Subject: Robots to carry sorting carts

We run the national post's sorting centres, where staff push heavy carts all day. We want a low self-driving robot that runs under a standing cart, lifts it, carries it and turns it. A framework tender will call off about 1,000 a year.

The carts weigh up to 600 kg loaded and are 1,200 mm square, with 1,100 mm clear between the legs both ways. Their flat steel underside is 275 to 285 mm above the floor, with a code tag in its middle; the floor has similar tags. A load's centre of gravity may be central and 1,100 mm up, or 100 mm off centre and 600 mm up. On level floor the feet must rise 20 mm within 5 s. Under a lifted cart the robot must make a quarter turn in 5 s, with the cart or leaving it still. Empty robots return at 1.8 m/s through lanes 750 mm wide.

Our dry concrete floors are up to 5 mm out of flat under a robot. They have 5% ramps and sills: 5 mm taken from rest, 10 mm at 0.3 m/s. Loaded robots must brake at 1.4 m/s², on the level and down a ramp, where tyre grip is 0.6. ISO 3691-4 applies.

A charge must last 8 hours and take under 2, from our 48 V points. Staff must be able to set down the cart of a dead robot and push the robot aside. Our fitters need to reach fuses and electronics with the robot lowered. Their lifting tables take 170 kg.

This is a mid-priced product: price counts as much as the acceptance test. We expect a maker with machining, welding, presswork, tube work, painting and electronics assembly, and regular suppliers of castings, forgings, extrusions, plastic and rubber mouldings, gears, springs and heat treatment.

**Design reasoning**

**What carts and floors ask**

The lowest cart leaves 275 mm. The highest, at 285 mm, must rise 20 mm, so the top must reach 305 mm. I take 252 mm lowered and a 60 mm stroke, which gives 312 mm.

To turn between the legs, the body must stay inside a 1,100 mm circle. A plan of 950 x 650 mm with 110 mm corners sweeps 995 mm and fits the 750 mm lane.

- Lift: 600 kg plus about 35 kg of moving parts is 6.2 kN.
- Ramp: 746 kg x 9.81 x 0.05 = 366 N.
- Sill: a 75 mm caster wheel meets a 5 mm step at 30 degrees. With the load 100 mm forward the front pair carries about 2,950 N, so the push is 2,950 x 0.576 = 1,700 N.

**Options weighed**

| Choice | Option | At the brief's limits | Result |
|---|---|---|---|
| Chassis | Six wheels on a rigid frame | 5 mm out of flat; an 8 mm tyre can't sink that far, so a drive wheel can hang free | Rejected |
| | Sprung drive wheels | 1,700 N at grip 0.6 needs 1,420 N per wheel; the empty robot weighs 1,432 N in all and would stand on its stops | Rejected |
| | Hinged sub-frame, casters on cross rockers | Every wheel follows the floor as far as the stops allow, which is not yet far enough | Taken |
| Lift | Scissor, 400 mm arms, 40 mm high when shut | 6.2 kN / tan 5.7° = 62 kN push | Rejected |
| | One central screw | 589 N m of tilt, and it blocks the view of both tags | Rejected |
| | Three geared screws | 6.2 kN shared, centre free | Taken |

**Keeping the drive wheels loaded**

The main frame stands on the drive wheels and the front casters. A trailing sub-frame, hinged 115 mm behind the axle, carries the rear casters. With this order braking presses the nose onto its own casters and can't fold the frames. The lift stands on both frames, 234 mm ahead of the axle and 234 mm behind it. By levers, a centred 600 kg puts about 1,610 N on the front casters, 1,430 N on the rear ones and 2,850 N, or 48%, on the drive wheels.

At a ramp's foot the rear wheels, trailing 360 mm behind the axle, rise 360 x 0.05 = 18 mm against the main frame; at its top they drop as far. From the hinge that is 4.2 degrees; the stops allow 4.3.

Each caster pair sits on a rocker with 1.5 degrees each way: 280 x tan 1.5° = 7.3 mm between casters. The price is roll support. Until a rocker meets its stop, only the drive wheels hold the roll. A load 100 mm aside moves 5,886 x 100 / 572 = 1,029 N across, which leaves the light wheel 3,550 / 2 - 1,029 = 746 N.

**Driving**

Each 200 mm wheel has a 750 W servo through 15:1. It gives 2.4 x 15 x 0.9 = 32 N m, and 96 N m at peak. The pair pushes 640 N continuously, enough for the ramp, and 1,920 N at peak against the sill's 1,700 N. At 3,000 rpm the robot does 2.09 m/s. The gearbox output carries the wheel directly, and the gearbox's pilot sits in an 8 mm side web.

**Lifting a load that stands off centre**

Three 20 x 5 ball screws stand on a 240 mm circle, tied by one central gear. With the load 100 mm off centre, and ignoring the guides, a screw carries up to 5.3 kN or is pulled by up to 1.2 kN, depending on the side. So the nuts are bolted, and the screws run in double-row angular-contact bearings. Four 20 mm columns in dry bushes take side loads.

The 400 W servo through 16:1 could give 19 kN; the gears and bearings limit the rating to 12 kN. At 15 mm/s the stroke takes 4 s. Ball screws run backwards, so a motor brake holds the load, and releasing it lowers a cart without main power.

The lift base is a cast tub with walls up to 94 mm deep. The central gear turns on a hollow hub, which holds the reader for the floor tags.

**Turning without turning the cart**

The top plate rides on a four-point slewing ring. Its drive gives 1.27 x 144 x 0.85 = 155 N m. A 1,200 mm square, 600 kg cart has 144 kg m², so 0.8 rad/s² takes 115 N m. A quarter turn at 30 degrees/s then takes about 3.7 s. No cable enters the plate, so it turns endlessly. A camera looks up through a glass pane in it.

**Pieces at 1,000 robots a year**

| Pieces | Material | Process | What it asks of the shape |
|---|---|---|---|
| Frame plates, seats, ribs, rockers | S235, S355; 4 to 15 mm | Laser, weld | Tabs and slots; bores reamed after welding where they must line up |
| Pivot lugs, trunnion blocks; uprights | S355; S235 | Sawn bar, milled | Sections near bar sizes |
| Bridge; end brackets; tray | S235; DC01; 5052 | Laser, bent where needed | Holes clear of bends, or drilled after bending |
| Lift base, carrier | A356 | Sand cast, milled | Draft, ribs, flat seats |
| Wheel core; tyre | Cast iron; TPU | Cast and turned; moulded on | Two grooves and twelve blind holes key the tyre |
| Pinions; central gear | 16MnCr5; 42CrMo4 | Turned, hobbed | Pinion bores ground after hardening |
| Gear hub, bearing caps, spring seats | 6061 | Turned | Round forms |
| Top plate | 6061, 10 mm | Laser, machined | Countersinks for the screws, a rebate for the pane |
| Covers; fascias, skirt, hub caps; gear pan; lamp lenses | PC-ABS; ABS; PP; PC | Injection moulded | Draft, even walls; like ends share a tool |
| Grip and stop pads | NBR | Die cut | Flat outlines |

Motors, gearboxes, screws, bearings, casters, drives, battery, scanner and safety controller are bought.

**Leads and stopping**

Power runs mainly along the right side and signals along the left, in ducts. Leads to the carrier pass through a drag chain. The battery lies over the front casters and the electronics over the rear ones. Stop buttons, bumpers and scanner act through a two-channel safety controller. The scanner looks ahead, so reversing is held to 0.08 m/s. A turning cart's corners swing out at 0.44 m/s where it doesn't look, so scanners must cover the sides and the rear too; where they can see past the cart's legs has to be worked out. Braking is held to 1.6 m/s² at most.

**Assembly and service**

Frame, sub-frame and rockers are welded in jigs. Rockers go in first, then sub-frame, casters, pivots, floor units, end panels, bridge, wheel drives and wheels. The lift is built on a bench and bolted on with four screws. Skirt, ring, electronics, battery, covers, plate and hub caps follow. With hub caps and cover screws off, a cover rises 9 mm, to 237 mm, and slides out under the lowered plate at 240 mm. 

**Check against the brief**

- Cart fit: met; 23 mm free below the lowest cart.
- Feet 20 mm up within 5 s: met on level floor, 27 mm in about 4 s. At a ramp's foot about 13 mm is left.
- 600 kg: met for lift force, 6.2 kN of 12. Strength and life of frames, tyres and gearbox bearings aren't shown and have to be worked out; one drive wheel takes up to 1,775 + 1,029 = 2,804 N before shocks. Stability with the load 1,100 mm up is to be tested; I estimate that the rear casters lift at 2.56 m/s².
- Quarter turn in 5 s: 3.7 s before ring friction; to be tested. Turning space: met, 995 mm.
- Lane and 1.8 m/s: met, 650 mm and 2.09 m/s.
- Floor 5 mm out of flat: met with any one wheel 5 mm high or low. If casters and drive wheels tilt opposite ways by 5 mm each, that takes 1.02 + 0.50 = 1.52 degrees. The rocker has 1.5, so this is missed by a hair, and the ends of its cheeks must be cut back for more.
- Ramp: only just passable driving forward on true surfaces, with 0.1 degree of hinge travel spare and, before the tyres sink, 25 - 467 x 0.05 = 1.7 mm under the rear bumper. Missed where the floor is also 5 mm out of flat: a 5 mm dip under the drive wheels adds 5 x 680 / 320 = 10.6 mm at the rear ones, and 18 + 10.6 = 28.6 mm takes 6.7 degrees. The hinge stops must allow that and the 7.5 degrees that a sill takes. Bridge, floor plate and the lift's rear pivots leave no room for such a swing yet; how they make way has to be worked out, and the ramp tested. The same dip lowers the rear bumper by 5 x 787 / 320 = 12.3 mm, onto the floor, so bumper, rail and floor plate must sit higher there.
- Sills: missed for want of hinge travel. With the drive wheels on a 10 mm sill and the floor 5 mm out of flat, the rear wheels drop 15 x 680 / 320 = 31.9 mm, which takes 7.5 degrees; on a true floor it is still 5.0. For 5 mm the thrust is enough on paper, with 220 N left for rolling drag, if grip reaches about 0.53; both sills to be tested.
- Braking at 1.4 m/s²: estimated as met on the level with a centred load. Missed narrowly down the ramp: 1.4 there asks 746 x (1.4 + 0.49) = 1,410 N of the tyres, but a load 1,100 mm up then takes about 1,280 N off the drive wheels, which leaves (3,550 - 1,280) x 0.6 = 1,362 N; about 1.35 is the limit. Missed too with the load 100 mm aside: 2 x 746 x 0.6 / 746 = 1.2 m/s² on the level, and about 0.7 down a ramp; both fall further as braking shifts weight forward, off the drive wheels. The scanner's field is set from the stops that the first robot makes with such a load down a ramp. The front casters need brakes too, which the release switch must also open. Their force, and whether they fit 75 mm swivel casters, has to be worked out, and they add to the price.
- 8 hours: missed by a robot kept moving; to be tested with a larger battery. 1,152 Wh gives 144 W on average, and electronics and brakes can take 98 W of it. The 46 W left push only 46 N at 1 m/s, 0.6% of the loaded weight; wheels on concrete drag more. A larger battery is needed, sized from a shift's runs; the space over the front casters is full, so room for it has to be found. Above 32 Ah, charging in 2 h takes more than 16 A.
- Charge: met with 24 Ah if the points give 16 A at the battery's charging voltage, 24 Ah / 16 A = 1.5 h; open for the larger battery.
- Reading the tags: to be tested.
- Dead robot: a reserve battery and a release switch open the brakes; pushing effort to be tested, and whether a light cart still drives the lift down. The switch must be held, and works only with the key off and both stop buttons out.
- Access: met for the fuse box, from the side. Over the drives only 53 mm is left below the lowered plate, so work there is to be tested.
- 170 kg: open. The pieces add up to 146 kg, which is the stated mass. That leaves 24 kg for the leads, the larger battery, brakes and scanners, so the first robot must be weighed.
- ISO 3691-4: missed until scanners cover the sides and the rear. A 750 mm lane leaves 50 mm a side where the standard asks for 500, so the buyer must say whether people can be kept out of it; the rest is to be assessed.
- Price: not costed.

None of these six changes is in the model that follows. All six hold up its release: people's safety hangs on brakes, scanners and hinge stops, the battery changes the layout, and without more rocker travel and rear clearance the robot can't follow the floor.

design.py (build123d, millimetres) builds the pieces and their assembly, and ends with product, the parts list, where each made piece names the folder of its shop programs. Its other words: bodies: what moves as one, the first standing still; joins: how the copies of a body hold; joints: a tree, each at 0 in the pose drawn; stops: copies that meet at the end of a range; loops: pins that close a linkage; couples: gears, screws, belts and cables; rolls: how it runs on the floor; springs: their two ends; cables: drawn only; order: each copy with the way it comes from, and how far; show: about six seconds of the product at work; along: threaded on before the wire is fixed; carries: the load of its use; yearly: how many are made in a year; spec: the ratings, loads, sizes and flows of such a product; drives: what moves each axis; tools: tool points with their payload; unit: two parts of one bought reducer or screw. Part 1 of 5:

FILE: design.py
"""Latent lifting AGV, 600 kg class: two drive wheels, four casters, a three-screw lift and a turntable.

X points to the front, Z up, from the floor under the middle of the drive axle. Heights named ..._Z are
measured from the floor with the lift down; the robot stands with the lift up.
"""
import functools
import math

from build123d import *


def circle_of(radius, count, first=0, about=(0, 0)):
    """Evenly spaced points on a bolt circle."""
    turns = [math.radians(first + 360 * k / count) for k in range(count)]
    return [(about[0] + radius * math.cos(t), about[1] + radius * math.sin(t)) for t in turns]


def corners(x, y, about=(0, 0)):
    """Four points at +-x, +-y."""
    return [(about[0] + sx * x, about[1] + sy * y) for sx in (1, -1) for sy in (1, -1)]


def beyond_ends(size, reach, about=(0, 0)):
    """Two points on a rectangle's long axis, so far beyond its ends."""
    x, y = (size[0] / 2 + reach, 0) if size[0] > size[1] else (0, size[1] / 2 + reach)
    return [(about[0] + s * x, about[1] + s * y) for s in (-1, 1)]


# ---- Body ----
LENGTH, WIDTH, END_R, CORNER_R = 950, 650, 670, 110
CLEARANCE, BAND_Z, BAND_T = 25, 57, 14
BAND_START, BAND_TUCK = 131, 8
COVER_Z, COVER_TOP_Z, COVER_INSET, COVER_WALL, COVER_DRAFT = 58, 204, 6, 3.5, 2
SHOULDER_R, BLEND_R, SEAM = 25, 5, 0.5
ROOT_R, RIB_ROOT_R, EDGE_BREAK = 1.5, 1, 0.4  # the mouldings' inside corners, and the roots of their ribs; the cut edges of top plate and floor plate
SHUT_OFF, SEAM_BEVEL = 3, 10  # degrees: the lean of a cover's upright edges, and the bevel inside its seam
HUMP_R, HUMP_TOP_R, HUMP_Z, OPENING_R = 284, 266, 228, 251
ARCH_R, ARCH_FOOT_Z, ARCH_EDGE_R, ARCH_HOLE_R = 127, 50, 7, 82
WINDOW_Y, WINDOW_Z, WINDOW_R = 228, 158, 14
LAMP_START, LAMP_H, LENS_WALL, LENS_INSET = 262, 25, 3, 10.5  # the lenses lie back, so that a cover slides off over them
LAMP_RING, LAMP_SPAN, LAMP_SCREW_R, LAMP_SCREW_ANGLE, LAMP_MID_ANGLE = (68, 94), 56, 81, 22, 56  # about the corner's centre
SPACER_H, BOARD_T = 40, 1.6
POST_X, POST_Y, POST_FLATS = 215, 272, 14
COVER_END_SCREWS = [(423, -70), (423, 70)]
COVER_SCREWS = [(POST_X, -POST_Y), (POST_X, POST_Y), *COVER_END_SCREWS]
WELL_DEPTH, WELL_R = 4, 7
COVER_SEAT_Z = COVER_TOP_Z - WELL_DEPTH - COVER_WALL
FASCIA_WALL, FASCIA_LAP, FASCIA_SEAT_X = 3, 6, 434
SCREEN_AT, SCREEN_SIZE, SCREEN_HOLES, SCREEN_WINDOW = (-117, 126), (104, 58), (46, 23), (96, 32)
STOP_AT, STOP_WELL_R, STOP_HOLE = (150, 122), 25, 22.3  # IEC 60947-5-1 panel hole
NICHE_Z, NICHE_SIZE, NICHE_SLOT = 99, (100, 66), (26, 52)
NICHE_SCREWS = corners(22, 18, (0, NICHE_Z))
FASCIA_BOSSES = corners(200, 34, (0, 110))
SWITCH_Y, SWITCH_D = (36, 12, -12, -36), 16  # key, start, brake release, service socket
CHARGER_L, CONTACT_Y = 40, (-13, 13)
PLATE_SIZE, PLATE_END_R, PLATE_CORNER_R, PLATE_T, PLATE_HOLE = (850, 600), 700, 80, 10, 130
GLASS, GLASS_SEAT = (145, 5), (147, 5.5)  # the pane in the plate's hole, and its rebate with room for the sealant
PAD_T, PAD_MARGIN, PAD_INNER_R = 2, 8, 182
CAP_R, CAP_Y, CAP_DEPTH, CAP_WALL = 79, 321, 16, 2.5
CAP_WELL_R = (4.8, 5.2)  # a screw's well at its floor and its mouth
SKIRT_R, SKIRT_WALL, SKIRT_ABOVE, SKIRT_BELOW, SKIRT_FLANGE_R = 245, 3, 26, 43, 229
SKIRT_SCREWS, SKIRT_SLOT, SKIRT_FLANGE_T = circle_of(234, 6, 30), 6, 2

# ---- Frame ----
FLOOR_T, RAIL_T, WEB_T, SEAT_T, TAB, TAB_PLAY = 4, 3, 8, 8, 30, 0.2
FLOOR_Z = CLEARANCE + FLOOR_T
WEB_Y, WEB_X, SEAT_Z, WEB_HUMP_R = 248, 370, 95, 58
WEB_TABS, BEAM_TABS = (-300, -160, 160, 300), (-40, 40)
WEB_SLOTS, WEB_SLOT, WEB_SLOT_Z = (-300, -190, 170, 310), (80, 40), 59
LANE_Y, LANE_WINDOW, LANE_WINDOW_AT, BEAM_SLOT = 191, (48, 28), (213, 50), (140, 26)
LASER_LEAD_AT, LASER_LEAD_HOLE = (38, 48), 18  # through the front beam
FLOOR_OPENING, CASTER_OPENING, WHEEL_NOTCH = 165, 134, (112, WEB_Y + WEB_T)  # the notch ends at the side web, 5 from the wheel
CASTER_X, CASTER_Y, CASTER_HOLES, CASTER_PLATE, CASTER_WHEEL_D, CASTER_TRAIL = 340, 140, 35, (90, 6), 75, 20
PIVOT_X, PIVOT_Y = 234, 130  # the lift stands on the main frame in front and on the sub-frame behind
PIVOT_REACH, PIVOT_TONGUE, PIVOT_FLANGE, PIVOT_BOLTS = 20, 15, (100, 7), [(-41, 2), (41, 2)]
# Each pair of casters is on a cross rocker, so that a warped floor takes no load off a drive wheel.
ROCK, ROCKER_Z, ROCKER_GAP, ROCKER_PLAY = 1.5, 75, CASTER_PLATE[0] + 1, 0.6  # degrees each way; its axis; between its cheeks; along its axis
ROCKER_PAD, ROCKER_TIE_Y, ROCKER_TIE_H = (ROCKER_GAP + WEB_T, CASTER_PLATE[0], 6), 44, 24
CHEEK_BELLY, CHEEK_NECK, CHEEK_CROWN_Z, CHEEK_HEEL_Y, CHEEK_END_Y = (90, 58), (94, 90), 93, 125, 207
ROCKER_BUSH, ROCKER_PIN = (14, 9, 20, 1), (24, 15, 11.98)  # bush, length, flange; the pin's length, its hole's depth and size
TRUNNION, TRUNNION_TENON, TRUNNION_SCREWS, TRUNNION_THREAD = (20, 60, 31), (10, 4), [(0, -20), (0, 20)], 14
TRUNNION_X = (ROCKER_GAP - ROCKER_PLAY - TRUNNION[0]) / 2 - ROCKER_BUSH[3]
BEAM_X, REAR_BEAM_T, SEAT_END_X = PIVOT_X + PIVOT_REACH, 15, CASTER_X + ROCKER_GAP / 2 + WEB_T
SEAT_WINDOW, FRONT_RIB, FRONT_RIB_Y = (118, 104, 14), (22, 7), (-60, 0, 60)  # round a rocker's pad: length, width, radius; a rib's length and clipped corners
# The main frame's casters lead and the sub-frame trails, so that braking can't pitch the nose down and a sill doesn't unload the drive wheels.
HINGE_X, HINGE_Z, PIN_D, EYE_R = -115, 52, 20, 18  # so far behind the axle, the hinge puts half of the loaded weight on the drive wheels
RISE, DROOP = 4.3, 4.3  # degrees: the rear casters move 18 mm each way, which the foot and the top of a 5 % ramp ask
FORK_GAP, ARM_T, ARM_TAIL, ARM_END_X = 19, 15, (-300, 80), -375
ARM_Y = WEB_Y - FORK_GAP / 2
LUG_Y, LUG_X, LUG_Z, LUG_CHAMFER = WEB_Y - FORK_GAP, (HINGE_X - 34, HINGE_X + 25), 81, 20
BUSH_D, BUSH_L, BUSH_FLANGE = 23, 8.5, (30, 1.5)
KEEPER_T, KEEPER_Z, GROOVE_D, PIN_HEAD = 3, (40, 79), 16, 5
KEEPER_SCREWS = [(HINGE_X - 24, z) for z in (56, 72)]
SPRING_X, SPRING_D, SPRING_WIRE, SPRING_COILS, SPRING_FREE = -CASTER_X, 36, 3, 6, 90
SPRING_SEAT = (29, 8)
HANGER_T, HANGER_Z, HANGER_Y, HANGER_W = 4, 53, 34, 40
STOP_PAD, STOP_PAD_X = (40, 15, 4), (-235, -305)  # on the floor plate, under the bridge
BRIDGE_T, BRIDGE_Z, BRIDGE_X, BRIDGE_NOSE, BRIDGE_GAP, BRIDGE_FOOT_Y = 4, 127, (-330, -250), (-392, 200), 3, 290
BRIDGE_STUDS, BRIDGE_SLOT = corners(26, 279, (sum(BRIDGE_X) / 2, 0)), (10, 7)
SPRING_L = BRIDGE_Z - HANGER_Z - HANGER_T
BRACKET_T, BRACKET_X, BRACKET_LIP, BRACKET_FOOT, BRACKET_WING, BRACKET_HEAD_Y = 3, 407, 26, (17, 92), (212, 62, 158), 90
BRACKET_FEET = [(399, -80), (399, 80)]
UPRIGHT_T, UPRIGHT_SIDES, UPRIGHT_SLOT, UPRIGHT_DOWEL = 22, (-31, 24), (18, 64.5), (0, 17)
PIVOT_D, PIVOT_R, PIVOT_SEAT = 12, 11, 39.8
PIVOT_BUSH, PIVOT_PIN = (14, 7, 20, 1), (40, 10, 16, 18, 9)  # bush, length, flange; ISO 7379 shoulder, thread, head
PIVOT_FOOT_Z, COLUMN_HOLE, FLOAT_BORE, BUSH_TIGHT = HINGE_Z - PIVOT_R, 26, 12.6, 0.03
DUCT, DUCT_X, DUCT_HOLES = (280, 40, 25), -20, [(-110, 0), (110, 0)]
CROSSING_X = 194  # where leads cross the floor plate
FLOOR_SADDLES = [(CROSSING_X, -70), (CROSSING_X, 70)]
SOUNDER_AT, SOUNDER_EARS = (-200, 0), 27
BUMPER_LEAD_X = 200

# ---- Wheel drives ----
AXLE_Z, WHEEL_Y, TYRE_W, TYRE_T, TYRE_CROWN = 100, 286, 50, 8, 0.7
RIM_R, RIM_T, DISC_T = AXLE_Z - TYRE_T, 8, 9
RIM_GROOVES, RIM_GROOVE, RIM_PEGS, RIM_PEG = (-15, 15), (5, 2), 12, (8, 3.5)  # they key the tyre
HUB_FACES, HUB_PADS, HUB_BORE = (-16, -2), (36, 52), 28  # from the wheel's middle
WHEEL_BOLTS, WHEEL_WINDOWS, WHEEL_WINDOW_D = circle_of(23, 6), circle_of(67, 6, 30), 22
CAP_SCREWS = circle_of(44, 3)
GEARBOX_PILOT, GEARBOX_BOLTS = 70, circle_of(43, 6)
WHEEL_MOTOR, WHEEL_MOTOR_X, WHEEL_MOTOR_Y, WHEEL_RATIO = (80, 156), 66, 202, 15  # flange and length
MOTOR_PLUG_L = 18

# ---- Lift and turntable ----
STROKE, OVERTRAVEL, LEAD, SCREW_D = 60, 3, 5, 20
BASE_Z, BASE_T, BASE_STOCK, SPOT_DEPTH = 75, 20, 3, 1.5
BASE_TOP_Z = BASE_Z + BASE_T
BASE_X, BASE_Y, BASE_RECESS = (-246, 246), 158, (-208, 172, 100)
WALL_Z, WALL_END_Z, WALL_Y, WALL_T, CROSS_WALLS, GUIDE_POST = 169, 108, 146, 11, (-162, 104, 162), 50
DIP_Z, DIP_Y = 117, (54, 90)  # where the front walls dip under the turn motor
STEP_R, STEP_Z = 239, 158  # where the side walls step down under the lowered skirt
BASE_DECK, BASE_POCKETS = 10, [((133, 0), (36, 170)), ((-35, -96), (100, 84)), ((3, 96), (36, 84)), ((68, 0), (46, 110))]
MODULE, PINION_TEETH, GEAR_TEETH, BACKLASH = 2, 24, 96, 0.1
SCREW_R = MODULE * (PINION_TEETH + GEAR_TEETH) / 2
SCREW_ANGLES, LIFT_MOTOR_ANGLE, LIFT_MOTOR_WAY = (180, 300, 60), 120, 278
SCREWS = circle_of(SCREW_R, 3, SCREW_ANGLES[0])
LIFT_MOTOR_AT = circle_of(SCREW_R, 1, LIFT_MOTOR_ANGLE)[0]
GUIDES = corners(160, 125)
GUIDE_D, GUIDE_BUSH, GUIDE_FLANGE, GUIDE_SCREW_R, GUIDE_SINK = 20, (32, 80), (42, 8), 21.5, (9, 5.1)  # a dry-running plain bush in the sizes of LMK20L, with counterbored holes
COLUMN_L = 172  # at the upper stop a column still stands 3 out of its bush
THRUST, THRUST_HOLE = (15, 35, 15.9), 30.5  # bearing 3202
THRUST_Z = BASE_TOP_Z - THRUST[2]
CAP_D, CAP_T, CAP_COLLAR, CAP_SCREW_R = 66, 4, (34, 24, 14), 25
CAP_SPOT, GEARBOX_SPOT, BOLT_SPOT, BRACKET_SPOT, CHAIN_SPOT = 69, 80, 18, 44, 40
NUT_D, NUT_L, NUT_FLANGE, NUT_SCREW_R = 36, 51, (58, 44, 10), 23.5  # DIN 69051, 20 x 5
SHIM_T, SEAT_TIGHT, SEAT_FREE = 1.8, 0.015, 0.015
NUT_Z = BASE_TOP_Z + CAP_COLLAR[2] + OVERTRAVEL
SCREW_TOP_Z = NUT_Z + NUT_L + STROKE + OVERTRAVEL
STOP_WASHER, SCREW_TONGUE = (30, 9), (12, 3)
SHAFT_D, KEY, KEYWAY_TO, WASHER = 14, (5, 18), 9.3, (25, 4)  # key to DIN 6885
PINION_Z, PINION_W, PINION_HUB, PINION_NOSE = 51, 18, 28, (21, 1.1)
GEAR_Z, GEAR_W, GEAR_BEARING, GEAR_LIP_D = 52, 16, (70, 90, 10), 84  # bearing 61814
GEAR_WINDOWS, GEAR_WINDOW_D, RETAINER_SCREWS, RETAINER = circle_of(73, 8), 24, circle_of(51, 4, 22.5), (116, 2)
GEAR_HUB_BORE, GEAR_HUB_PILOT, GEAR_HUB_D, GEAR_HUB_Z, GEAR_HUB_SCREWS = 42, (48, 4), 77, 45, circle_of(30, 4)
CIRCLIP = (67, 2.5, 2.65)  # DIN 471, 70
PAN_Z, PAN_WALL, PAN_GAP, PAN_EAR, PAN_COLLAR = 42.5, 2, 6, 16, (74, 48)
PAN_SCREWS = [p for angle in (30, 150, 210, 330) for p in circle_of(114, 1, angle)]
SERVO, SERVO_X, SERVO_DROP, SERVO_PILOT, SERVO_SCREW_R = (60, 118), 72, 34, 40, 26
SERVO_COLLAR, SERVO_SHAFT, LIFT_RATIO, TURN_RATIO = 16, 21.5, 16, 20
CAMERA, CAMERA_SCREWS = (60, 24), corners(24, 24)
READER_HEAD, READER_BARREL, READER_SCREWS = (72, 9), (41.8, 50), circle_of(28, 4, 45)
FLAG, FLAG_T, LIMIT_GAP, LIMIT_PAST = (8, 38, 48), 3, 1.5, 4  # from and to, off the screw's axis; width
LIMIT_D, LIMIT_X, LIMIT_Y, LIMIT_BRACKET, LIMIT_SLOT = 8, -SCREW_R, 56, (36, 22, 2), (10.5, 8.5)
LIMIT_SCREWS = [(LIMIT_X + s * 12, -LIMIT_Y - 14) for s in (-1, 1)]
LIMIT_Z = [NUT_Z - FLAG_T / 2 + rise for rise in (-LIMIT_PAST, STROKE + LIMIT_PAST)]
SENSOR_L, SENSOR_GAP = 45, 2
CARRIER_Z, CARRIER_R, DECK_T, RIB_H, RIB_T, CAST_DRAFT = 208, 240, 6, 16, 8, 2
CARRIER_RIM_R, CARRIER_RING, CARRIER_EYE_R, GATE_FLAT = 228, (135, 157), 42, -238.5
TOWER_R, GUIDE_BOSS, GUIDE_SOCKET, TURN_PAD_R = 31, (20, 26), 21, 40
TOWER_H = CARRIER_Z - NUT_Z - NUT_FLANGE[2] - SHIM_T
RING_MODULE, RING_TEETH, TURN_TEETH, RING_BORE, RING_SPLIT, RING_H, RING_STEP = 2.5, 144, 20, 274, 312, 28, 4
TURN_X = RING_MODULE * (RING_TEETH + TURN_TEETH) / 2
RING_BOLTS, RING_DOWELS = circle_of(146, 12, 15), circle_of(146, 2, 90)
PLATE_SCREWS, PLATE_DOWELS = circle_of(166, 8, 22.5), circle_of(166, 2, 90)
PLATE_Z = CARRIER_Z + RING_STEP + RING_H
HOME_AT = circle_of(215, 1, 115)[0]
CAMERA_LEAD_AT, CAMERA_LEAD_HOLE = (0, 62), 20
CHAIN_AT, CHAIN, CHAIN_WALLS, CHAIN_PITCH = (-190, 20), (28, 15), (3, 2), 20  # its end hinges; width and height
CHAIN_END, CHAIN_SOLE, CHAIN_HOLES, CHAIN_REACH, CHAIN_SLOPE = (10, 32), 10, [(15, 0), (26, 0)], 90, 20
CHAIN_SCREWS = [(CHAIN_AT[0], CHAIN_AT[1] + along) for along, _ in CHAIN_HOLES]
BASE_LEAD_HOLES, BASE_LEAD_HOLE = [(-108, -118), (-190, 80)], 28
BASE_FIXTURE = [(x, s * 120) for x in (-198, 198) for s in (-1, 1)]  # where the casting is screwed down on the mill
SADDLE, SADDLE_ANGLE = (22, 8, 18), 150  # a cable saddle's opening, and how far its screws stand off its middle

# ---- Electrics ----
BATTERY, BATTERY_X, BATTERY_FEET, BATTERY_GAP = (152, 456, 95), 326, (42, 238), 5
TRAY, TRAY_T, TRAY_X, MOUNT_H, MOUNT_STUD = (144, 476), 2, -322, 10, BRIDGE_T  # the studs end flush, clear of the rear rocker
TRAY_Z = BRIDGE_Z + BRIDGE_T + MOUNT_H
TRAY_MOUNTS = corners(58, 177)
BOARDS, STANDOFF_H = {"power": (-137, (120, 64)), "control": (125, (120, 90))}, 10  # middle on the tray; size
BOARD_HOLES = {name: corners(size[0] / 2 - 5, size[1] / 2 - 5) for name, (_, size) in BOARDS.items()}
BOARD_Z = TRAY_Z + STANDOFF_H
TRAY_UNITS = {  # middle on the tray; length, width, height
    "Right drive": ((0, -210), (112, 50, 44)), "Left drive": ((0, 210), (112, 50, 44)), "Computer": ((0, -13), (112, 88, 26)),
    "Safety controller": ((0, 56), (112, 42, 22)), "Converter": ((0, -81), (96, 38, 22))}
FLOOR_UNITS = {  # middle on the floor plate; length, width, height
    "Contactor": ((282, -283), (56, 42, 50)), "Fuse box": ((160, -283), (66, 42, 80)), "Charge contactor": ((230, 0), (40, 44, 40)),
    "Reserve battery": ((282, 283), (72, 42, 56)), "Brake resistor": ((-159, 281), (66, 40, 24))}
UNITS, EAR = {**TRAY_UNITS, **FLOOR_UNITS}, 6
RESISTORS = [(UNITS["Brake resistor"][0][0], s * UNITS["Brake resistor"][0][1]) for s in (1, -1)]
UNIT_SCREWS, FLOOR_UNIT_SCREWS = [[p for middle, size in units for p in beyond_ends(size, EAR, middle)]
                                  for units in (TRAY_UNITS.values(), [*FLOOR_UNITS.values(), (RESISTORS[1], UNITS["Brake resistor"][1])])]
BOARD_POSTS = [(x, y + middle) for name, (middle, _) in BOARDS.items() for x, y in BOARD_HOLES[name]]
PLUGS = {"power": {"feed": (-46, -12), "dock": (-46, 10), "converter": (-4, 22), "control": (40, 25)},
         "control": {"supply": (-38, -39), "safety": (-22, -39), "computer": (-5, -39), "right drive": (14, -39), "power": (36, -39), "left drive": (14, 39),
                     "lamp 3": (-39, 39), "lamp 4": (-54, -24), "key": (-24, 39), "sounder": (-9, 39), "battery": (-54, 22), "charger": (-54, 5), "home": (-54, -10),
                     "lamp 1": (54, 20), "lamp 2": (54, -20)}}
LAMP_PLUG_R = 74

# ---- Threads and standard parts ----
PITCH = {3: 0.5, 4: 0.7, 5: 0.8, 6: 1, 8: 1.25, 10: 1.5, 12: 1}
CLEAR = {3: 3.4, 4: 4.5, 5: 5.5, 6: 6.6, 8: 9}
CLINCH = {4: (5.4, 7.9), 5: (6.4, 8.7)}
STANDOFF_D, DOWEL_D, DOWEL_TIGHT, DOWEL_FREE, LEAD_IN = 4.2, 6, 5.98, 6.02, 0.5
HEADS = {"ISO4762": {3: (5.5, 3, 2.5), 4: (7, 4, 3), 5: (8.5, 5, 4), 6: (10, 6, 5), 8: (13, 8, 6)},
         "ISO7380": {3: (5.7, 1.65, 2), 4: (7.6, 2.2, 2.5), 5: (9.5, 2.75, 3), 6: (10.5, 3.3, 4)},
         "ISO10642": {4: (8.96, 2.48, 2.5), 5: (11.2, 3.1, 3), 6: (13.44, 3.72, 4), 8: (17.92, 4.96, 5)}, "TAPPING": {3.5: (6.6, 2.9, 2)}}
FASTENERS = {
    "Gearbox bolt": ("ISO4762", 6, 16), "Wheel bolt": ("ISO4762", 8, 25), "Hub cap screw": ("ISO4762", 4, 12), "Caster screw": ("ISO4762", 6, 12),
    "Keeper screw": ("ISO4762", 5, 10), "Spring seat screw": ("ISO10642", 5, 12), "Lug bolt": ("ISO4762", 8, 16),
    "Cover screw": ("ISO7380", 5, 12), "Foot screw": ("ISO7380", 5, 8), "Lamp screw": ("ISO7380", 4, 10),
    "Base bolt": ("ISO4762", 8, 30), "Bearing cap screw": ("ISO10642", 5, 12), "Guide screw": ("ISO4762", 5, 14), "Lift motor screw": ("ISO4762", 5, 30),
    "Turn motor screw": ("ISO4762", 5, 20), "Gear hub screw": ("ISO4762", 5, 25), "Retainer screw": ("ISO7380", 5, 12), "Camera screw": ("ISO4762", 4, 35),
    "Reader screw": ("ISO4762", 4, 12), "Pan screw": ("ISO7380", 4, 10), "Chain screw": ("ISO4762", 4, 25), "Chain head screw": ("ISO4762", 4, 20),
    "Column screw": ("ISO4762", 8, 20), "Nut screw": ("ISO4762", 6, 25), "Shaft screw": ("ISO10642", 5, 16), "Lift pinion screw": ("ISO10642", 5, 20), "Stop screw": ("ISO10642", 8, 20),
    "Ring bolt": ("ISO4762", 6, 35), "Plate screw": ("ISO10642", 8, 25), "Home target": ("ISO7380", 6, 8), "Skirt screw": ("ISO7380", 4, 12),
    "Battery screw": ("ISO4762", 6, 10), "Sensor bracket screw": ("ISO7380", 5, 12), "Tray screw": ("ISO7380", 4, 6), "Unit screw": ("ISO7380", 4, 8),
    "Board screw": ("ISO7380", 3, 6), "Floor screw": ("ISO7380", 4, 6), "Fascia screw": ("TAPPING", 3.5, 13), "Panel screw": ("ISO7380", 3, 6),
    "Niche screw": ("ISO7380", 4, 12), "Saddle screw": ("ISO7380", 4, 10), "Trunnion screw, thread lock": ("ISO10642", 8, 20)}
STUDS = {"Post stud": (5, 15), "Spacer stud": (4, 10), "Bridge stud": (6, 18)}  # self-clinching, flush with the floor plate's underside

UP, DOWN, FRONT, REAR, LEFT, RIGHT = (0, 0, 1), (0, 0, -1), (1, 0, 0), (-1, 0, 0), (0, 1, 0), (0, -1, 0)
SOCKET = 10
SOCKETS = {  # where each lead plugs into a unit, from the middle of its foot, and the way it leaves
    **{name: {**{label: ((56, s * y, z), FRONT) for y, labels in ((13, ("supply", "servo power", "servo encoder")), (-13, ("wheel power", "wheel encoder")))
                 for z, label in zip((9, 22, 35), labels)},
              **{label: ((x, s * 25, 37), (0, s, 0)) for x, label in zip((42, 28, 8, -12, -28), ("lower limit", "upper limit", "24 V", "stop", "bus"))},
              "release": ((-56, s * 13, 27), REAR), "resistor": ((44, -s * 25, 15), (0, -s, 0))} for name, s in (("Right drive", 1), ("Left drive", -1))},
    "Computer": {label: ((x, y, 26), UP) for y, labels in ((-34, ("floor camera", "screen", "laser", "supply")), (34, ("load camera", "control")))
                 for x, label in zip((48, 30, 12, -40), labels)},
    "Safety controller": {label: ((x, y, 22), UP) for y, labels in ((-12, ("right encoder", "contactor", "rear bumper", "right drive", "supply", "release", "rear stop")),
                                                                    (12, ("left encoder", "laser", "front stop", "front bumper", "left drive", "control", "start")))
                          for x, label in zip(range(45, -46, -15), labels)},
    "Converter": {label: ((x, 0, 22), UP) for x, label in zip(range(-40, 41, 16), ("computer", "safety", "in", "right drive", "left drive", "control"))},
    "Contactor": {"in": ((20, 6, 50), UP), "tap": ((20, -12, 50), UP), "out": ((-14, -4, 50), UP), "coil": ((0, 21, 22), LEFT)},
    "Fuse box": {**{label: ((x, -12, 80), UP) for x, label in ((20, "main"), (0, "tap"), (-20, "minus"))},
                 **{label: ((x, 21, 22), LEFT) for x, label in ((27, "charge"), (13, "left drive"), (-1, "board"), (-15, "right drive"))}},
    "Charge contactor": {label: ((-13, s * 22, z), (0, s, 0)) for s, z, label in ((-1, 17, "dock"), (-1, 31, "battery"), (1, 24, "coil"))},
    "Reserve battery": {"in": ((24, 0, 56), UP), "out": ((10, -21, 30), RIGHT)},
    "Brake resistor": {"lead": ((-20, 0, 24), UP)}}
BATTERY_PLUGS, BATTERY_PLUG_Z = {"main": (0, -1, 36), "data": (16, 1, 10), "service": (2, 1, 10), "reserve": (-16, 1, 10)}, 172  # along the end; which end; width
STANDING, HANGING = (Align.CENTER, Align.CENTER, Align.MIN), (Align.CENTER, Align.CENTER, Align.MAX)


# ================================================================ Features that many pieces share

def tan(degrees):
    return math.tan(math.radians(degrees))


def level(z, way=1):
    """A level plane at height z that looks up or down, with x as the piece has it."""
    return Plane(origin=(0, 0, z), x_dir=FRONT, z_dir=(0, 0, way))


def spots(face, points):
    """Places on a level plane at the piece's own x, y; on any other plane at that plane's x, y."""
    flip = -1 if face.z_dir.Z < -0.5 else 1
    return [face.location * Pos(x, flip * y) for x, y in points]


def rod(d, z0, z1, points=((0, 0),), mode=Mode.ADD):
    """Adds or takes away upright cylinders from z0 to z1."""
    with Locations(*[(x, y, min(z0, z1)) for x, y in points]):
        Cylinder(d / 2, abs(z1 - z0), align=STANDING, mode=mode)


def holes(face, points, d, depth, sink=0.0):
    """Holes into a face, with a 90 degree countersink or lead-in of diameter sink."""
    with Locations(*spots(face, points)):
        Cylinder(d / 2, depth, align=HANGING, mode=Mode.SUBTRACT)
        if sink:
            Cone(d / 2, sink / 2, (sink - d) / 2, align=HANGING, mode=Mode.SUBTRACT)


def tapped(face, points, m, depth):
    """Blind threads, drilled three pitches deeper."""
    holes(face, points, m, depth)
    holes(face, points, m - PITCH[m], depth + 3 * PITCH[m])


def sunk(face, points, m, depth):
    """Through holes for countersunk screws to ISO 10642."""
    holes(face, points, CLEAR[m], depth, HEADS["ISO10642"][m][0])


def section(*points):
    """The half section of a round piece, as (radius, z) corners."""
    with BuildSketch(Plane.XZ) as half:
        Polygon(*points, align=None)
    return half.sketch


def sleeve(outer, bore, z0, z1, edge=0.0):
    """The half section of a ring with broken edges."""
    r, b = outer / 2, bore / 2
    if not edge:
        return section((b, z0), (r, z0), (r, z1), (b, z1))
    inner = [(b + edge, z1), (b, z1 - edge), (b, z0 + edge), (b + edge, z0)] if bore else [(0, z1), (0, z0)]
    return section((r - edge, z0), (r, z0 + edge), (r, z1 - edge), (r - edge, z1), *inner)


def folded(face, middle, t):
    """The section of sheet t thick, bent square at an inside radius of t along a middle line."""
    line = [Vector(p) for p in middle]
    ways = [(b - a).normalized() for a, b in zip(line, line[1:])]
    lefts = [Vector(-w.Y, w.X) * (t / 2) for w in ways]
    shifts = [lefts[0], *[a + b for a, b in zip(lefts, lefts[1:])], lefts[-1]]
    with BuildSketch(face) as strip:
        Polygon(*[p + s for p, s in zip(line, shifts)], *[p - s for p, s in zip(line, shifts)][::-1], align=None)
        for k in range(1, len(line) - 1):
            inward = shifts[k] * ways[k - 1].cross(ways[k]).Z
            fillet(strip.vertices().sort_by_distance(line[k] + inward)[0], t)
            fillet(strip.vertices().sort_by_distance(line[k] - inward)[0], 2 * t)
    return strip.sketch


def corner_centre(length=LENGTH, width=WIDTH, end_r=END_R, corner_r=CORNER_R):
    y = width / 2 - corner_r
    return length / 2 - end_r + math.sqrt((end_r - corner_r) ** 2 - y * y), y


def plan(inset, z=0, length=LENGTH, width=WIDTH, end_r=END_R, corner_r=CORNER_R):
    """The robot's outline from above, drawn in by inset: straight sides, round corners, bowed ends."""
    (cx, cy), r = corner_centre(length, width, end_r, corner_r), corner_r - inset
    sine = cy / (end_r - corner_r)
    tx, ty = cx + r * math.sqrt(1 - sine * sine), cy + r * sine
    with BuildSketch(level(z)) as outline:
        with BuildLine():
            for s in (1, -1):
                Line((-s * cx, -s * (cy + r)), (s * cx, -s * (cy + r)))
                RadiusArc((s * cx, -s * (cy + r)), (s * tx, -s * ty), -r)
                RadiusArc((s * tx, -s * ty), (s * tx, s * ty), inset - end_r)
                RadiusArc((s * tx, s * ty), (s * cx, s * (cy + r)), -r)
        make_face()
    return outline.sketch


def teeth(module, count, z):
    """Involute teeth of 20 degrees, the first one on +x."""
    pitch_r = module * count / 2
    base, tip, root = pitch_r * math.cos(math.radians(20)), pitch_r + module, pitch_r - 1.25 * module
    roll = lambda r: math.tan(math.acos(min(base / r, 1))) - math.acos(min(base / r, 1))
    half = lambda r: (math.pi * module / 2 - BACKLASH) / (2 * pitch_r) + roll(pitch_r) - roll(r)
    start = max(base, root)
    radii = [start, start + 0.45 * (tip - start), tip]
    point = lambda r, a: Vector(r * math.cos(a), r * math.sin(a), z)
    edges, step = [], 2 * math.pi / count
    for a in (k * step for k in range(count)):
        for s in (-1, 1):
            edges.append(Edge.make_three_point_arc(*[point(r, a + s * half(r)) for r in radii]))
            if root < base:
                edges.append(Edge.make_line(point(root, a + s * half(base)), point(base, a + s * half(base))))
        edges.append(Edge.make_three_point_arc(*[point(tip, a + s * half(tip)) for s in (-1, 0, 1)]))
        edges.append(Edge.make_three_point_arc(point(root, a + half(start)), point(root, a + step / 2), point(root, a + step - half(start))))
    return Face(Wire(edges))


def keyway(z0, z1):
    """Takes the keyway for a 5 x 5 key out of a hub."""
    with Locations((0, 0, z0)):
        Box(KEYWAY_TO, KEY[0], z1 - z0, align=(Align.MIN, Align.CENTER, Align.MIN), mode=Mode.SUBTRACT)


def key_seat(z):
    """Takes the seat for a 5 x 5 key out of a 14 shaft."""
    with BuildSketch(Plane.YZ.offset(SHAFT_D / 2 - 3)) as seat:
        with Locations((0, z)):
            SlotOverall(KEY[1], KEY[0], rotation=90)
    extrude(seat.sketch, amount=4, mode=Mode.SUBTRACT)


CORNER = corner_centre()
LAMP_Z = FLOOR_Z + SPACER_H + LENS_WALL / 2
LAMP_HOLES = [circle_of(LAMP_SCREW_R, 1, s * LAMP_SCREW_ANGLE)[0] for s in (-1, 1)]
LAMP_SPACERS = [(sx * x, sy * y) for sx, sy in corners(1, 1) for s in (-1, 1) for x, y in circle_of(LAMP_SCREW_R, 1, LAMP_MID_ANGLE + s * LAMP_SCREW_ANGLE, CORNER)]


# ================================================================ Shell

def edges_on(part, test):
    """The edges whose middle and quarter points all pass a test."""
    return [e for e in part.edges() if all(test(e @ t) for t in (0.25, 0.5, 0.75))]


@functools.cache
def shell_body(wall):
    """The shell's front half as a solid: its outside, or with a wall the room inside it."""
    top, foot = COVER_TOP_Z - wall, ARCH_FOOT_Z - (1 if wall else 0)
    with BuildPart() as tub:
        extrude(plan(COVER_INSET + wall - (COVER_Z - foot) * tan(COVER_DRAFT), foot), amount=top - foot, dir=UP, taper=COVER_DRAFT)
        fillet(tub.faces().sort_by(Axis.Z)[-1].edges(), SHOULDER_R - wall)
    with BuildPart() as hump:
        slope = (HUMP_R - HUMP_TOP_R) / (HUMP_Z - COVER_TOP_Z)
        radius = lambda z: HUMP_R - slope * (z - COVER_TOP_Z) - wall * math.hypot(1, slope)
        revolve(section((0, top - 5), (radius(top - 5), top - 5), (radius(HUMP_Z - wall), HUMP_Z - wall), (0, HUMP_Z - wall)), Axis.Z)
        fillet(hump.faces().sort_by(Axis.Z)[-1].edges(), ARCH_EDGE_R - wall)
    with BuildPart() as arch:
        r, lean = ARCH_R - wall, math.radians(COVER_DRAFT)
        hip = (r * math.cos(lean), AXLE_Z + r * math.sin(lean))
        toe = hip[0] + (hip[1] - foot) * tan(COVER_DRAFT)
        with BuildSketch(Plane.XZ):
            with BuildLine():
                Polyline(hip, (toe, foot), (-toe, foot), (-hip[0], hip[1]))
                ThreePointArc((-hip[0], hip[1]), (0, AXLE_Z + r), hip)
            make_face()
        extrude(amount=WIDTH, both=True)
        with BuildSketch(Plane.YZ):  # the arch's face leans in by half the wall's draft
            face_y = lambda z: WIDTH / 2 - wall - (z - ARCH_FOOT_Z) * tan(COVER_DRAFT / 2)
            Polygon((-face_y(0), 0), (face_y(0), 0), (face_y(HUMP_Z), HUMP_Z), (-face_y(HUMP_Z), HUMP_Z), align=None)
        extrude(amount=2 * ARCH_R, both=True, mode=Mode.INTERSECT)
        fillet(edges_on(arch, lambda p: abs(p.Y) > WHEEL_Y and p.Z > foot + 1), ARCH_EDGE_R - 2 - wall)
    with BuildPart() as body:
        add([tub.part, hump.part.rotate(Axis.Z, 90)])
        fillet(edges_on(body, lambda p: abs(p.Z - top) < 0.01 and abs(math.hypot(p.X, p.Y) - radius(top)) < 0.01), BLEND_R + wall)
        add(arch.part)
        with Locations(*[(x, y, top - WELL_DEPTH) for x, y in COVER_SCREWS]):
            Cone(WELL_R + wall, WELL_R + wall + 1, WELL_DEPTH + 1, align=STANDING, mode=Mode.SUBTRACT)
        with BuildSketch(Plane.XZ):  # the front half, with draft on the seam
            seam = lambda z: SEAM - wall + (z - AXLE_Z - ARCH_HOLE_R) * tan(1)
            Polygon((seam(0), 0), (LENGTH, 0), (LENGTH, 2 * HUMP_Z), (seam(2 * HUMP_Z), 2 * HUMP_Z), align=None)
        extrude(amount=WIDTH, both=True, mode=Mode.INTERSECT)
    return body.part


def cover_notches():
    """What the cover's lower edge leaves free for bumper, lamps and fascia."""
    lamp_top, lean = COVER_Z + LAMP_H + SEAM, tan(SHUT_OFF)
    sill, lintel = [WINDOW_Y + 1.5 - (z - lamp_top) * lean for z in (COVER_Z, WINDOW_Z)]
    with BuildPart() as notches:
        with BuildSketch(Plane.XZ):
            Polygon((ARCH_R + 3 - COVER_Z * lean, 0), (LENGTH, 0), (LENGTH, lamp_top), (LAMP_START - SEAM, lamp_top),
                    (LAMP_START - SEAM - (lamp_top - COVER_Z) * lean, COVER_Z), (ARCH_R + 3, COVER_Z), align=None)
        extrude(amount=WIDTH, both=True)
        with BuildSketch(Plane.YZ.offset(BRACKET_X - 20)) as window:
            Polygon((-sill, COVER_Z), (sill, COVER_Z), (lintel, WINDOW_Z), (-lintel, WINDOW_Z), align=None)
            fillet(window.vertices().group_by(Axis.Y)[-1], WINDOW_R)
        extrude(amount=LENGTH / 4, dir=FRONT)
    return notches.part


def wheel_opening(side):
    """The round opening in one arch."""
    with BuildPart() as opening:
        with BuildSketch(Plane.XZ.offset(-side * (WHEEL_Y + TYRE_W / 2))):
            with Locations((0, AXLE_Z)):
                Circle(ARCH_HOLE_R - 0.3)
        extrude(amount=TYRE_W * 2, dir=(0, side, 0), taper=-1)
    return opening.part


def seam_relief():
    """Bevels the inside of each arch at the seam, so that this edge leans while the gap outside stays narrow."""
    top = AXLE_Z + ARCH_R - ARCH_EDGE_R
    inner = WIDTH / 2 - COVER_WALL - (top - ARCH_FOOT_Z) * tan(COVER_DRAFT / 2)
    y = lambda z: inner + (top - z) * tan(SHUT_OFF)
    with BuildPart() as relief:
        with BuildSketch(Plane.YZ.offset(3 * SEAM)) as mouth:
            Polygon(*[(s * y(z), z) for s, z in ((-1, ARCH_FOOT_Z), (1, ARCH_FOOT_Z), (1, top + 2), (-1, top + 2))], align=None)
        extrude(mouth.sketch, amount=ARCH_HOLE_R / 2, dir=FRONT, taper=SEAM_BEVEL)
        extrude(mouth.sketch, amount=ARCH_HOLE_R, dir=REAR)
    return relief.part


@functools.cache
def make_cover():
    with BuildPart() as cover:
        add(shell_body(0))
        add([shell_body(COVER_WALL), cover_notches(), wheel_opening(1), wheel_opening(-1), seam_relief()], mode=Mode.SUBTRACT)
        with Locations((0, 0, HUMP_Z - 2 * COVER_WALL)):
            Cone(OPENING_R, OPENING_R + 0.3, 3 * COVER_WALL, align=STANDING, mode=Mode.SUBTRACT)
        holes(level(COVER_TOP_Z), COVER_SCREWS, CLEAR[6], 2 * WELL_DEPTH)  # wide, for the welded frame's tolerance
    return cover.part


def fascia_pockets(wall):
    """The recesses for screen, stop button and laser; with a wall, their backs."""
    with BuildPart() as pockets:
        with BuildSketch(Plane.YZ.offset(FASCIA_SEAT_X - wall)):
            with Locations(SCREEN_AT):
                RectangleRounded(SCREEN_SIZE[0] + 1 + 2 * wall, SCREEN_SIZE[1] + 1 + 2 * wall, 4 + wall)
            with Locations(Pos(*STOP_AT) * Rot(0, 0, 180)):
                Circle(STOP_WELL_R + wall)
        extrude(amount=32 + wall, taper=-2)
        with BuildSketch(Plane.YZ.offset(BRACKET_X + BRACKET_T + FASCIA_WALL - wall)):
            with Locations((0, NICHE_Z)):
                RectangleRounded(NICHE_SIZE[0] + 2 * wall, NICHE_SIZE[1] + 2 * wall, 8 + wall)
        extrude(amount=54 + wall, taper=-2)
        fillet([e for floor in pockets.faces().filter_by(Axis.X) if floor.normal_at().X < 0 for e in floor.edges()], ROOT_R + wall)
    return pockets.part


@functools.cache
def make_fascia():
    top, back = WINDOW_Z + FASCIA_LAP, BRACKET_X + BRACKET_T
    with BuildPart() as room:
        extrude(plan(BAND_T + FASCIA_WALL, COVER_Z - 1), amount=top, dir=UP)
        add(fascia_pockets(FASCIA_WALL), mode=Mode.SUBTRACT)
        with Locations(*spots(Plane.YZ.offset(back), FASCIA_BOSSES)):
            Cone(3.8, 4.2, 21, align=STANDING, mode=Mode.SUBTRACT)
    with BuildPart() as fascia:
        extrude(plan(BAND_T, COVER_Z), amount=top - COVER_Z, dir=UP)
        with Locations((BRACKET_X, 0, 0)):
            Box(LENGTH, 2 * (WINDOW_Y + FASCIA_LAP), 2 * top, align=(Align.MIN, Align.CENTER, Align.MIN), mode=Mode.INTERSECT)
        add([room.part, fascia_pockets(0)], mode=Mode.SUBTRACT)
        bowed_back = fascia.faces().sort_by(SortBy.AREA)[-2:].sort_by(Axis.X)[0]
        fillet([e for root in bowed_back.inner_wires() for e in root.edges()], ROOT_R)
        with BuildSketch(Plane.YZ.offset(BRACKET_X)):
            with Locations(SCREEN_AT):
                RectangleRounded(*SCREEN_WINDOW, 4)
            with Locations(*corners(*SCREEN_HOLES, SCREEN_AT)):
                Circle(CLEAR[3] / 2)
            with Locations(STOP_AT):
                Circle(STOP_HOLE / 2)
            with Locations((0, NICHE_Z)):
                RectangleRounded(*NICHE_SLOT, 6)
            with Locations(*NICHE_SCREWS):
                Circle(CLEAR[4] / 2)
        extrude(amount=FASCIA_SEAT_X + 1 - BRACKET_X, mode=Mode.SUBTRACT)
        with Locations(*spots(Plane.YZ.offset(back), FASCIA_BOSSES)):
            Cone(1.45, 1.3, 16, align=STANDING, mode=Mode.SUBTRACT)
    return fascia.part


@functools.cache
def make_lamp_lens():
    """Alike above and below its middle, so that one lens serves all four corners."""
    with BuildPart() as lens:
        with BuildSketch() as strip:
            add(plan(LENS_INSET))
            add(plan(LENS_INSET + LENS_WALL), mode=Mode.SUBTRACT)
            with Locations((LAMP_START, WINDOW_Y + 2)):
                Rectangle(LENGTH, WIDTH, align=Align.MIN, mode=Mode.INTERSECT)
        extrude(strip.sketch, amount=LAMP_H / 2, dir=UP, taper=1)
        mirror(about=Plane.XY)
        wall, half = CORNER_R - LENS_INSET - LENS_WALL + 0.1, LENS_WALL / 2
        with BuildSketch(Plane(Pos(*CORNER) * Rot(0, 0, LAMP_MID_ANGLE - LAMP_SPAN / 2) * Plane.XZ.location)) as shelf:  # under the lamp board
            with Locations((wall, 0)):
                Rectangle(wall - LAMP_RING[0], LENS_WALL, align=(Align.MAX, Align.CENTER))
                Rectangle(half, LENS_WALL + 3 * RIB_ROOT_R, align=(Align.MIN, Align.CENTER))
            fillet(shelf.vertices().sort_by_distance((wall, 0, 0))[:2], RIB_ROOT_R)
        revolve(shelf.sketch, Axis((*CORNER, 0), UP), LAMP_SPAN)
        holes(level(half), LAMP_SPACERS[:2], CLEAR[4], LENS_WALL)
    return lens.part


def sector(inner, outer):
    """The piece of a ring that a lamp board takes, about +x."""
    with BuildSketch() as piece:
        Circle(outer)
        Circle(inner, mode=Mode.SUBTRACT)
        Polygon((0, 0), (2 * outer, -2 * outer * tan(LAMP_SPAN / 2)), (2 * outer, 2 * outer * tan(LAMP_SPAN / 2)), align=None, mode=Mode.INTERSECT)
    return piece.sketch


def end_band(inset, t, z):
    """A strip t thick that runs from arch to arch round the front."""
    with BuildSketch(level(z)) as strip:
        add(plan(inset))
        add(plan(inset + t), mode=Mode.SUBTRACT)
        with Locations((BAND_START, 0)):
            Rectangle(LENGTH, LENGTH, align=(Align.MIN, Align.CENTER), mode=Mode.INTERSECT)
    return strip.sketch


@functools.cache
def make_bumper():
    with BuildPart() as bumper:
        extrude(plan(0, CLEARANCE), amount=BAND_Z - CLEARANCE, dir=UP)
        chamfer(bumper.faces().sort_by(Axis.Z)[0].edges(), BAND_TUCK)
        fillet(bumper.faces().sort_by(Axis.Z)[-1].edges(), BLEND_R)
        extrude(end_band(-1, BAND_T + 1, 0), amount=2 * BAND_Z, dir=UP, mode=Mode.INTERSECT)
    return bumper.part


@functools.cache
def hub_cap_body(wall):
    """About the wheel's middle: the hub cap's outside, or with a wall the room inside it."""
    face, rim = CAP_Y - WHEEL_Y - wall, CAP_Y - WHEEL_Y - CAP_DEPTH - (1 if wall else 0)
    with BuildPart() as body:
        with Locations((0, 0, rim)):
            Cone(CAP_R - wall, CAP_R - wall - 0.5, face - rim, align=STANDING)
        fillet(body.faces().sort_by(Axis.Z)[-1].edges(), BLEND_R - wall)
    return body.part


def hub_cap_wells(wall):
    floor = HUB_FACES[1] + CAP_WALL - wall
    with BuildPart() as wells:
        with Locations(*[(x, y, floor) for x, y in CAP_SCREWS]):
            Cone(CAP_WELL_R[0] + wall, CAP_WELL_R[1] + wall, CAP_Y - WHEEL_Y - floor - wall / 2, align=STANDING)
        fillet(wells.edges().group_by(Axis.Z)[0], (CAP_WALL + wall) / 2)
    return wells.part

@functools.cache
def make_hub_cap():
    with BuildPart() as cap:
        add(hub_cap_body(0))
        add(hub_cap_body(CAP_WALL), mode=Mode.SUBTRACT)
        add(hub_cap_wells(CAP_WALL))
        ceiling = cap.faces().filter_by(Plane.XY).sort_by(Axis.Z)[-2]
        fillet([e for root in ceiling.inner_wires() for e in root.edges()], CAP_WALL / 2)
        add(hub_cap_wells(0), mode=Mode.SUBTRACT)
        holes(level(CAP_WALL), CAP_SCREWS, CLEAR[4], 2 * CAP_WALL)
    return cap.part


def plate_plan(inset):
    return plan(inset, 0, *PLATE_SIZE, PLATE_END_R, PLATE_CORNER_R)


@functools.cache
def make_top_plate():
    with BuildPart() as plate:
        extrude(plate_plan(0), amount=PLATE_T, dir=UP)
        chamfer(plate.faces().filter_by(Plane.XY).edges(), EDGE_BREAK)
        top = level(PLATE_T)
        holes(level(0, -1), [(0, 0)], PLATE_HOLE, PLATE_T, PLATE_HOLE + 2 * EDGE_BREAK)
        holes(top, [(0, 0)], *GLASS_SEAT, GLASS_SEAT[0] + 2 * EDGE_BREAK)
        sunk(top, PLATE_SCREWS, 8, PLATE_T)
        holes(level(0, -1), PLATE_DOWELS, DOWEL_FREE, PLATE_T, DOWEL_D + 1)
        holes(top, [HOME_AT], 6, PLATE_T)
    return plate.part


@functools.cache
def make_camera_window():
    """Bonded flush into the plate with elastic sealant: it keeps fingers, swarf and drips off the camera and the lift's screws."""
    with BuildPart() as pane:
        revolve(sleeve(GLASS[0], 0, 0, GLASS[1], LEAD_IN), Axis.Z)
    return pane.part


@functools.cache
def make_grip_pad():
    with BuildPart() as pad:
        with BuildSketch() as quarter:
            add(plate_plan(PAD_MARGIN))
            Circle(PAD_INNER_R, mode=Mode.SUBTRACT)
            with Locations((PAD_MARGIN / 2, PAD_MARGIN / 2)):
                Rectangle(*PLATE_SIZE, align=Align.MIN, mode=Mode.INTERSECT)
            fillet([v for v in quarter.vertices() if min(v.X, v.Y) < PAD_MARGIN], BLEND_R)
        extrude(amount=PAD_T, dir=UP)
    return pad.part


@functools.cache
def make_skirt_half():
    """About the carrier's top face."""
    inner, lean = SKIRT_R - SKIRT_WALL, tan(0.75)
    with BuildPart() as skirt:
        revolve(section((SKIRT_FLANGE_R, 0), (inner, 0), (inner + SKIRT_BELOW * lean, -SKIRT_BELOW), (SKIRT_R - SKIRT_BELOW * lean, -SKIRT_BELOW), (SKIRT_R, 0),
                        (SKIRT_R - SKIRT_ABOVE * lean, SKIRT_ABOVE), (inner + SKIRT_ABOVE * lean, SKIRT_ABOVE), (inner, SKIRT_FLANGE_T), (SKIRT_FLANGE_R, SKIRT_FLANGE_T)), Axis.Z)
        fillet([e for e in skirt.edges().filter_by(GeomType.CIRCLE) if abs(e.radius - inner) < 0.01], RIB_ROOT_R)
        with BuildSketch(Plane.YZ):  # one half, with draft on its ends
            Polygon((SEAM / 2, 0), (SEAM / 2 + SKIRT_R * lean, -SKIRT_R), (WIDTH, 0), (SEAM / 2 + SKIRT_R * lean, SKIRT_R), align=None)
        extrude(amount=WIDTH / 2, both=True, mode=Mode.INTERSECT)
        holes(level(SKIRT_FLANGE_T), [SKIRT_SCREWS[1]], CLEAR[4], SKIRT_FLANGE_T)
        with BuildSketch():  # the middle hole places it; the outer slots point at that hole and take up the shrinkage's scatter
            for x, y in SKIRT_SCREWS[0], SKIRT_SCREWS[2]:
                with Locations((x, y)):
                    SlotOverall(SKIRT_SLOT, CLEAR[4], rotation=math.degrees(math.atan2(y - SKIRT_SCREWS[1][1], x)))
        extrude(amount=SKIRT_FLANGE_T, mode=Mode.SUBTRACT)
    return skirt.part


# ================================================================ Main frame and sub-frame
# Plates that stand on edge are drawn flat, with their height above the floor as y.

POSTS = corners(POST_X, POST_Y)
FOOT_SCREWS = [(s * x, y) for s in (1, -1) for x, y in BRACKET_FEET]
SOUNDER_SCREWS = [(SOUNDER_AT[0] + s * SOUNDER_EARS, SOUNDER_AT[1]) for s in (-1, 1)]
LUG_TAB_X = sum(LUG_X) / 2
DUCT_SCREWS = [(DUCT_X + x, s * LANE_Y) for s in (1, -1) for x, _ in DUCT_HOLES]
FLOOR_SCREWS = DUCT_SCREWS + SOUNDER_SCREWS + FLOOR_UNIT_SCREWS + [(x + s * SADDLE[2], y) for x, y in FLOOR_SADDLES for s in (-1, 1)]
WEB_BOLTS = [(x, AXLE_Z + z) for x, z in GEARBOX_BOLTS]
REAR_CASTER_SCREWS = [p for s in (-1, 1) for p in corners(CASTER_HOLES, CASTER_HOLES, (-CASTER_X, s * CASTER_Y))]
FRONT_CASTER_SCREWS = [(-x, y) for x, y in REAR_CASTER_SCREWS]
FRONT_TRUNNION_SCREWS, REAR_TRUNNION_SCREWS = [corners(TRUNNION_X, TRUNNION_SCREWS[1][1], (s * CASTER_X, 0)) for s in (1, -1)]
BEAM_DOWELS = [(-PIVOT_Y, HINGE_Z), (PIVOT_Y, HINGE_Z)]
BEAM_BOLTS = [(y + aside, z + up) for y, z in BEAM_DOWELS for aside, up in PIVOT_BOLTS]
BATTERY_SCREWS = corners(*BATTERY_FEET, (BATTERY_X, 0))
BRIDGE_MOUNTS = [(TRAY_X + x, y) for x, y in TRAY_MOUNTS]


def tabs(places):
    """Adds tabs that stand in the floor plate's slots."""
    with Locations(*[(x, FLOOR_Z) for x in places]):
        Rectangle(TAB, FLOOR_T - 0.5, align=(Align.CENTER, Align.MAX))


@functools.cache
def make_floor_plate():
    reach, inner = WHEEL_NOTCH
    with BuildPart() as floor:
        with BuildSketch():
            add(plan(BAND_T + RAIL_T))
            with Locations((0, inner + WIDTH / 4), (0, -inner - WIDTH / 4)):
                RectangleRounded(2 * reach, WIDTH / 2, 12, mode=Mode.SUBTRACT)
            Circle(FLOOR_OPENING / 2, mode=Mode.SUBTRACT)
            with Locations(*corners(CASTER_X, CASTER_Y)):
                Circle(CASTER_OPENING / 2, mode=Mode.SUBTRACT)
            with Locations(*GUIDES):  # room for the columns when the lift is down
                Circle(COLUMN_HOLE / 2, mode=Mode.SUBTRACT)
            with Locations(SOUNDER_AT):
                Circle(10, mode=Mode.SUBTRACT)
        extrude(amount=FLOOR_T)
        chamfer(floor.faces().filter_by(Plane.XY).edges(), EDGE_BREAK)
        with BuildSketch():  # slots for the tabs
            with Locations(*[(x, s * y) for s in (-1, 1) for x, y in [*[(x, WEB_Y + WEB_T / 2) for x in WEB_TABS], (LUG_TAB_X, LUG_Y - WEB_T / 2)]]):
                Rectangle(TAB + TAB_PLAY, WEB_T + TAB_PLAY)
            with Locations(*[(BEAM_X + WEB_T / 2, y) for y in BEAM_TABS]):
                Rectangle(WEB_T + TAB_PLAY, TAB + TAB_PLAY)
        extrude(amount=FLOOR_T, mode=Mode.SUBTRACT)
        slots = [w for w in floor.faces().sort_by(Axis.Z)[0].inner_wires() if w.edges().filter_by(GeomType.LINE)]
        chamfer([e for slot in slots for e in slot.edges()], EDGE_BREAK)
        for m, points in ((4, FLOOR_SCREWS + LAMP_SPACERS), (5, FOOT_SCREWS + POSTS), (6, BRIDGE_STUDS)):
            holes(level(FLOOR_T), points, m, FLOOR_T)
    return floor.part


@functools.cache
def make_side_web():
    slope = math.radians(50)
    touch = (WEB_HUMP_R * math.sin(slope), AXLE_Z + WEB_HUMP_R * math.cos(slope))
    foot = touch[0] + (touch[1] - SEAT_Z) / math.tan(slope)
    with BuildPart() as web:
        with BuildSketch():
            with BuildLine():
                Polyline(touch, (foot, SEAT_Z), (WEB_X, SEAT_Z), (WEB_X, FLOOR_Z), (-WEB_X, FLOOR_Z), (-WEB_X, SEAT_Z), (-foot, SEAT_Z), (-touch[0], touch[1]))
                ThreePointArc((-touch[0], touch[1]), (0, AXLE_Z + WEB_HUMP_R), touch)
            make_face()
            tabs(WEB_TABS)
            with Locations(*[(x, WEB_SLOT_Z) for x in WEB_SLOTS]):
                SlotOverall(*WEB_SLOT, mode=Mode.SUBTRACT)
        extrude(amount=WEB_T)
        top = level(WEB_T)
        for face in (top, level(0, -1)):
            holes(face, [(0, AXLE_Z)], GEARBOX_PILOT + 0.05, WEB_T, GEARBOX_PILOT + 1)
            holes(face, [(HINGE_X, HINGE_Z)], PIN_D, WEB_T, PIN_D + 1)
        holes(top, WEB_BOLTS, CLEAR[6], WEB_T)
    return web.part


@functools.cache
def make_hinge_lug():
    with BuildPart() as lug:
        with BuildSketch():
            Polygon((LUG_X[0], FLOOR_Z), (LUG_X[1], FLOOR_Z), (LUG_X[1], LUG_Z - LUG_CHAMFER), (LUG_X[1] - LUG_CHAMFER, LUG_Z), (LUG_X[0], LUG_Z), align=None)
            tabs([LUG_TAB_X])
        extrude(amount=WEB_T)
        for face in (level(WEB_T), level(0, -1)):
            holes(face, [(HINGE_X, HINGE_Z)], PIN_D, WEB_T, PIN_D + 1)
        holes(level(WEB_T), KEEPER_SCREWS, 5, WEB_T)
    return lug.part


def lug_seats(t):
    """Threads and a dowel hole for each of a cross beam's two pivot lugs."""
    holes(level(t), BEAM_BOLTS, 8, t)
    holes(level(t), BEAM_DOWELS, DOWEL_FREE, t, DOWEL_D + 1)


@functools.cache
def make_front_beam():
    """Part of the main frame; it carries the front of the lift."""
    with BuildPart() as beam:
        with BuildSketch():
            with Locations((0, FLOOR_Z)):
                Rectangle(2 * WEB_Y, SEAT_Z - FLOOR_Z, align=(Align.CENTER, Align.MIN))
            tabs(BEAM_TABS)
            with Locations(*[(s * LASER_LEAD_AT[0], LASER_LEAD_AT[1]) for s in (-1, 1)]):
                Circle(LASER_LEAD_HOLE / 2, mode=Mode.SUBTRACT)
            with Locations(*[(s * LANE_WINDOW_AT[0], LANE_WINDOW_AT[1]) for s in (-1, 1)]):
                RectangleRounded(*LANE_WINDOW, 8, mode=Mode.SUBTRACT)
        extrude(amount=WEB_T)
        lug_seats(WEB_T)
    return beam.part


@functools.cache
def make_rear_beam():
    """Part of the sub-frame; it carries the rear of the lift, so that all six wheels share the load. It is thick because the rocker twists it."""
    with BuildPart() as beam:
        with BuildSketch():
            with Locations((0, SEAT_Z)):
                Rectangle(2 * ARM_Y - ARM_T, SEAT_Z - PIVOT_FOOT_Z - 1, align=(Align.CENTER, Align.MAX))
            with Locations((0, (SEAT_Z + PIVOT_FOOT_Z) / 2)):
                SlotOverall(*BEAM_SLOT, mode=Mode.SUBTRACT)
        extrude(amount=REAR_BEAM_T)
        lug_seats(REAR_BEAM_T)
    return beam.part


@functools.cache
def make_pivot_lug():
    """About its pin, which lies along y; its flange is dowelled and bolted to the cross beam at +x."""
    width, thick = PIVOT_FLANGE
    back = Plane.YZ.offset(PIVOT_REACH)
    with BuildPart() as lug:
        with Locations((PIVOT_REACH, 0, 0)):
            Box(thick, width, 2 * PIVOT_R, align=(Align.MAX, Align.CENTER, Align.CENTER))
            Box(PIVOT_REACH + PIVOT_R, PIVOT_TONGUE, 2 * PIVOT_R, align=(Align.MAX, Align.CENTER, Align.CENTER))
        holes(back, PIVOT_BOLTS, CLEAR[8], thick)
        holes(back, [(0, 0)], DOWEL_TIGHT, 8, DOWEL_D + 1)
        for way in (LEFT, RIGHT):
            holes(Plane(origin=(0, 0, 0), x_dir=FRONT, z_dir=way).offset(PIVOT_TONGUE / 2), [(0, 0)], PIVOT_BUSH[0], PIVOT_TONGUE, PIVOT_BUSH[0] + 1)
    return lug.part


def rocker_room(end):
    """What a caster seat leaves free: a window round each of the rocker's pads, and in the tongue between them a slot for the trunnion blocks' tenons."""
    (length, width, radius), slot = SEAT_WINDOW, TRUNNION_TENON[0] + 2 * TAB_PLAY
    outward = (Align.MIN, Align.CENTER)
    with BuildSketch(Plane(origin=(end * CASTER_X, 0, SEAT_Z), x_dir=(end, 0, 0), z_dir=UP)) as room:
        with Locations((-length / 2, -CASTER_Y), (-length / 2, CASTER_Y)):
            RectangleRounded(2 * length, width, radius, align=outward)
        with Locations((CASTER_PLATE[0] / 2, 0)):
            Rectangle(length, 2 * CASTER_Y, align=outward)
        SlotCenterToCenter(2 * TRUNNION_X + TRUNNION[0], slot)
        with Locations((CASTER_PLATE[0] / 2, 0)):  # the slot's lead-in
            RegularPolygon(slot / 2 + 2, 4)
    return room.sketch
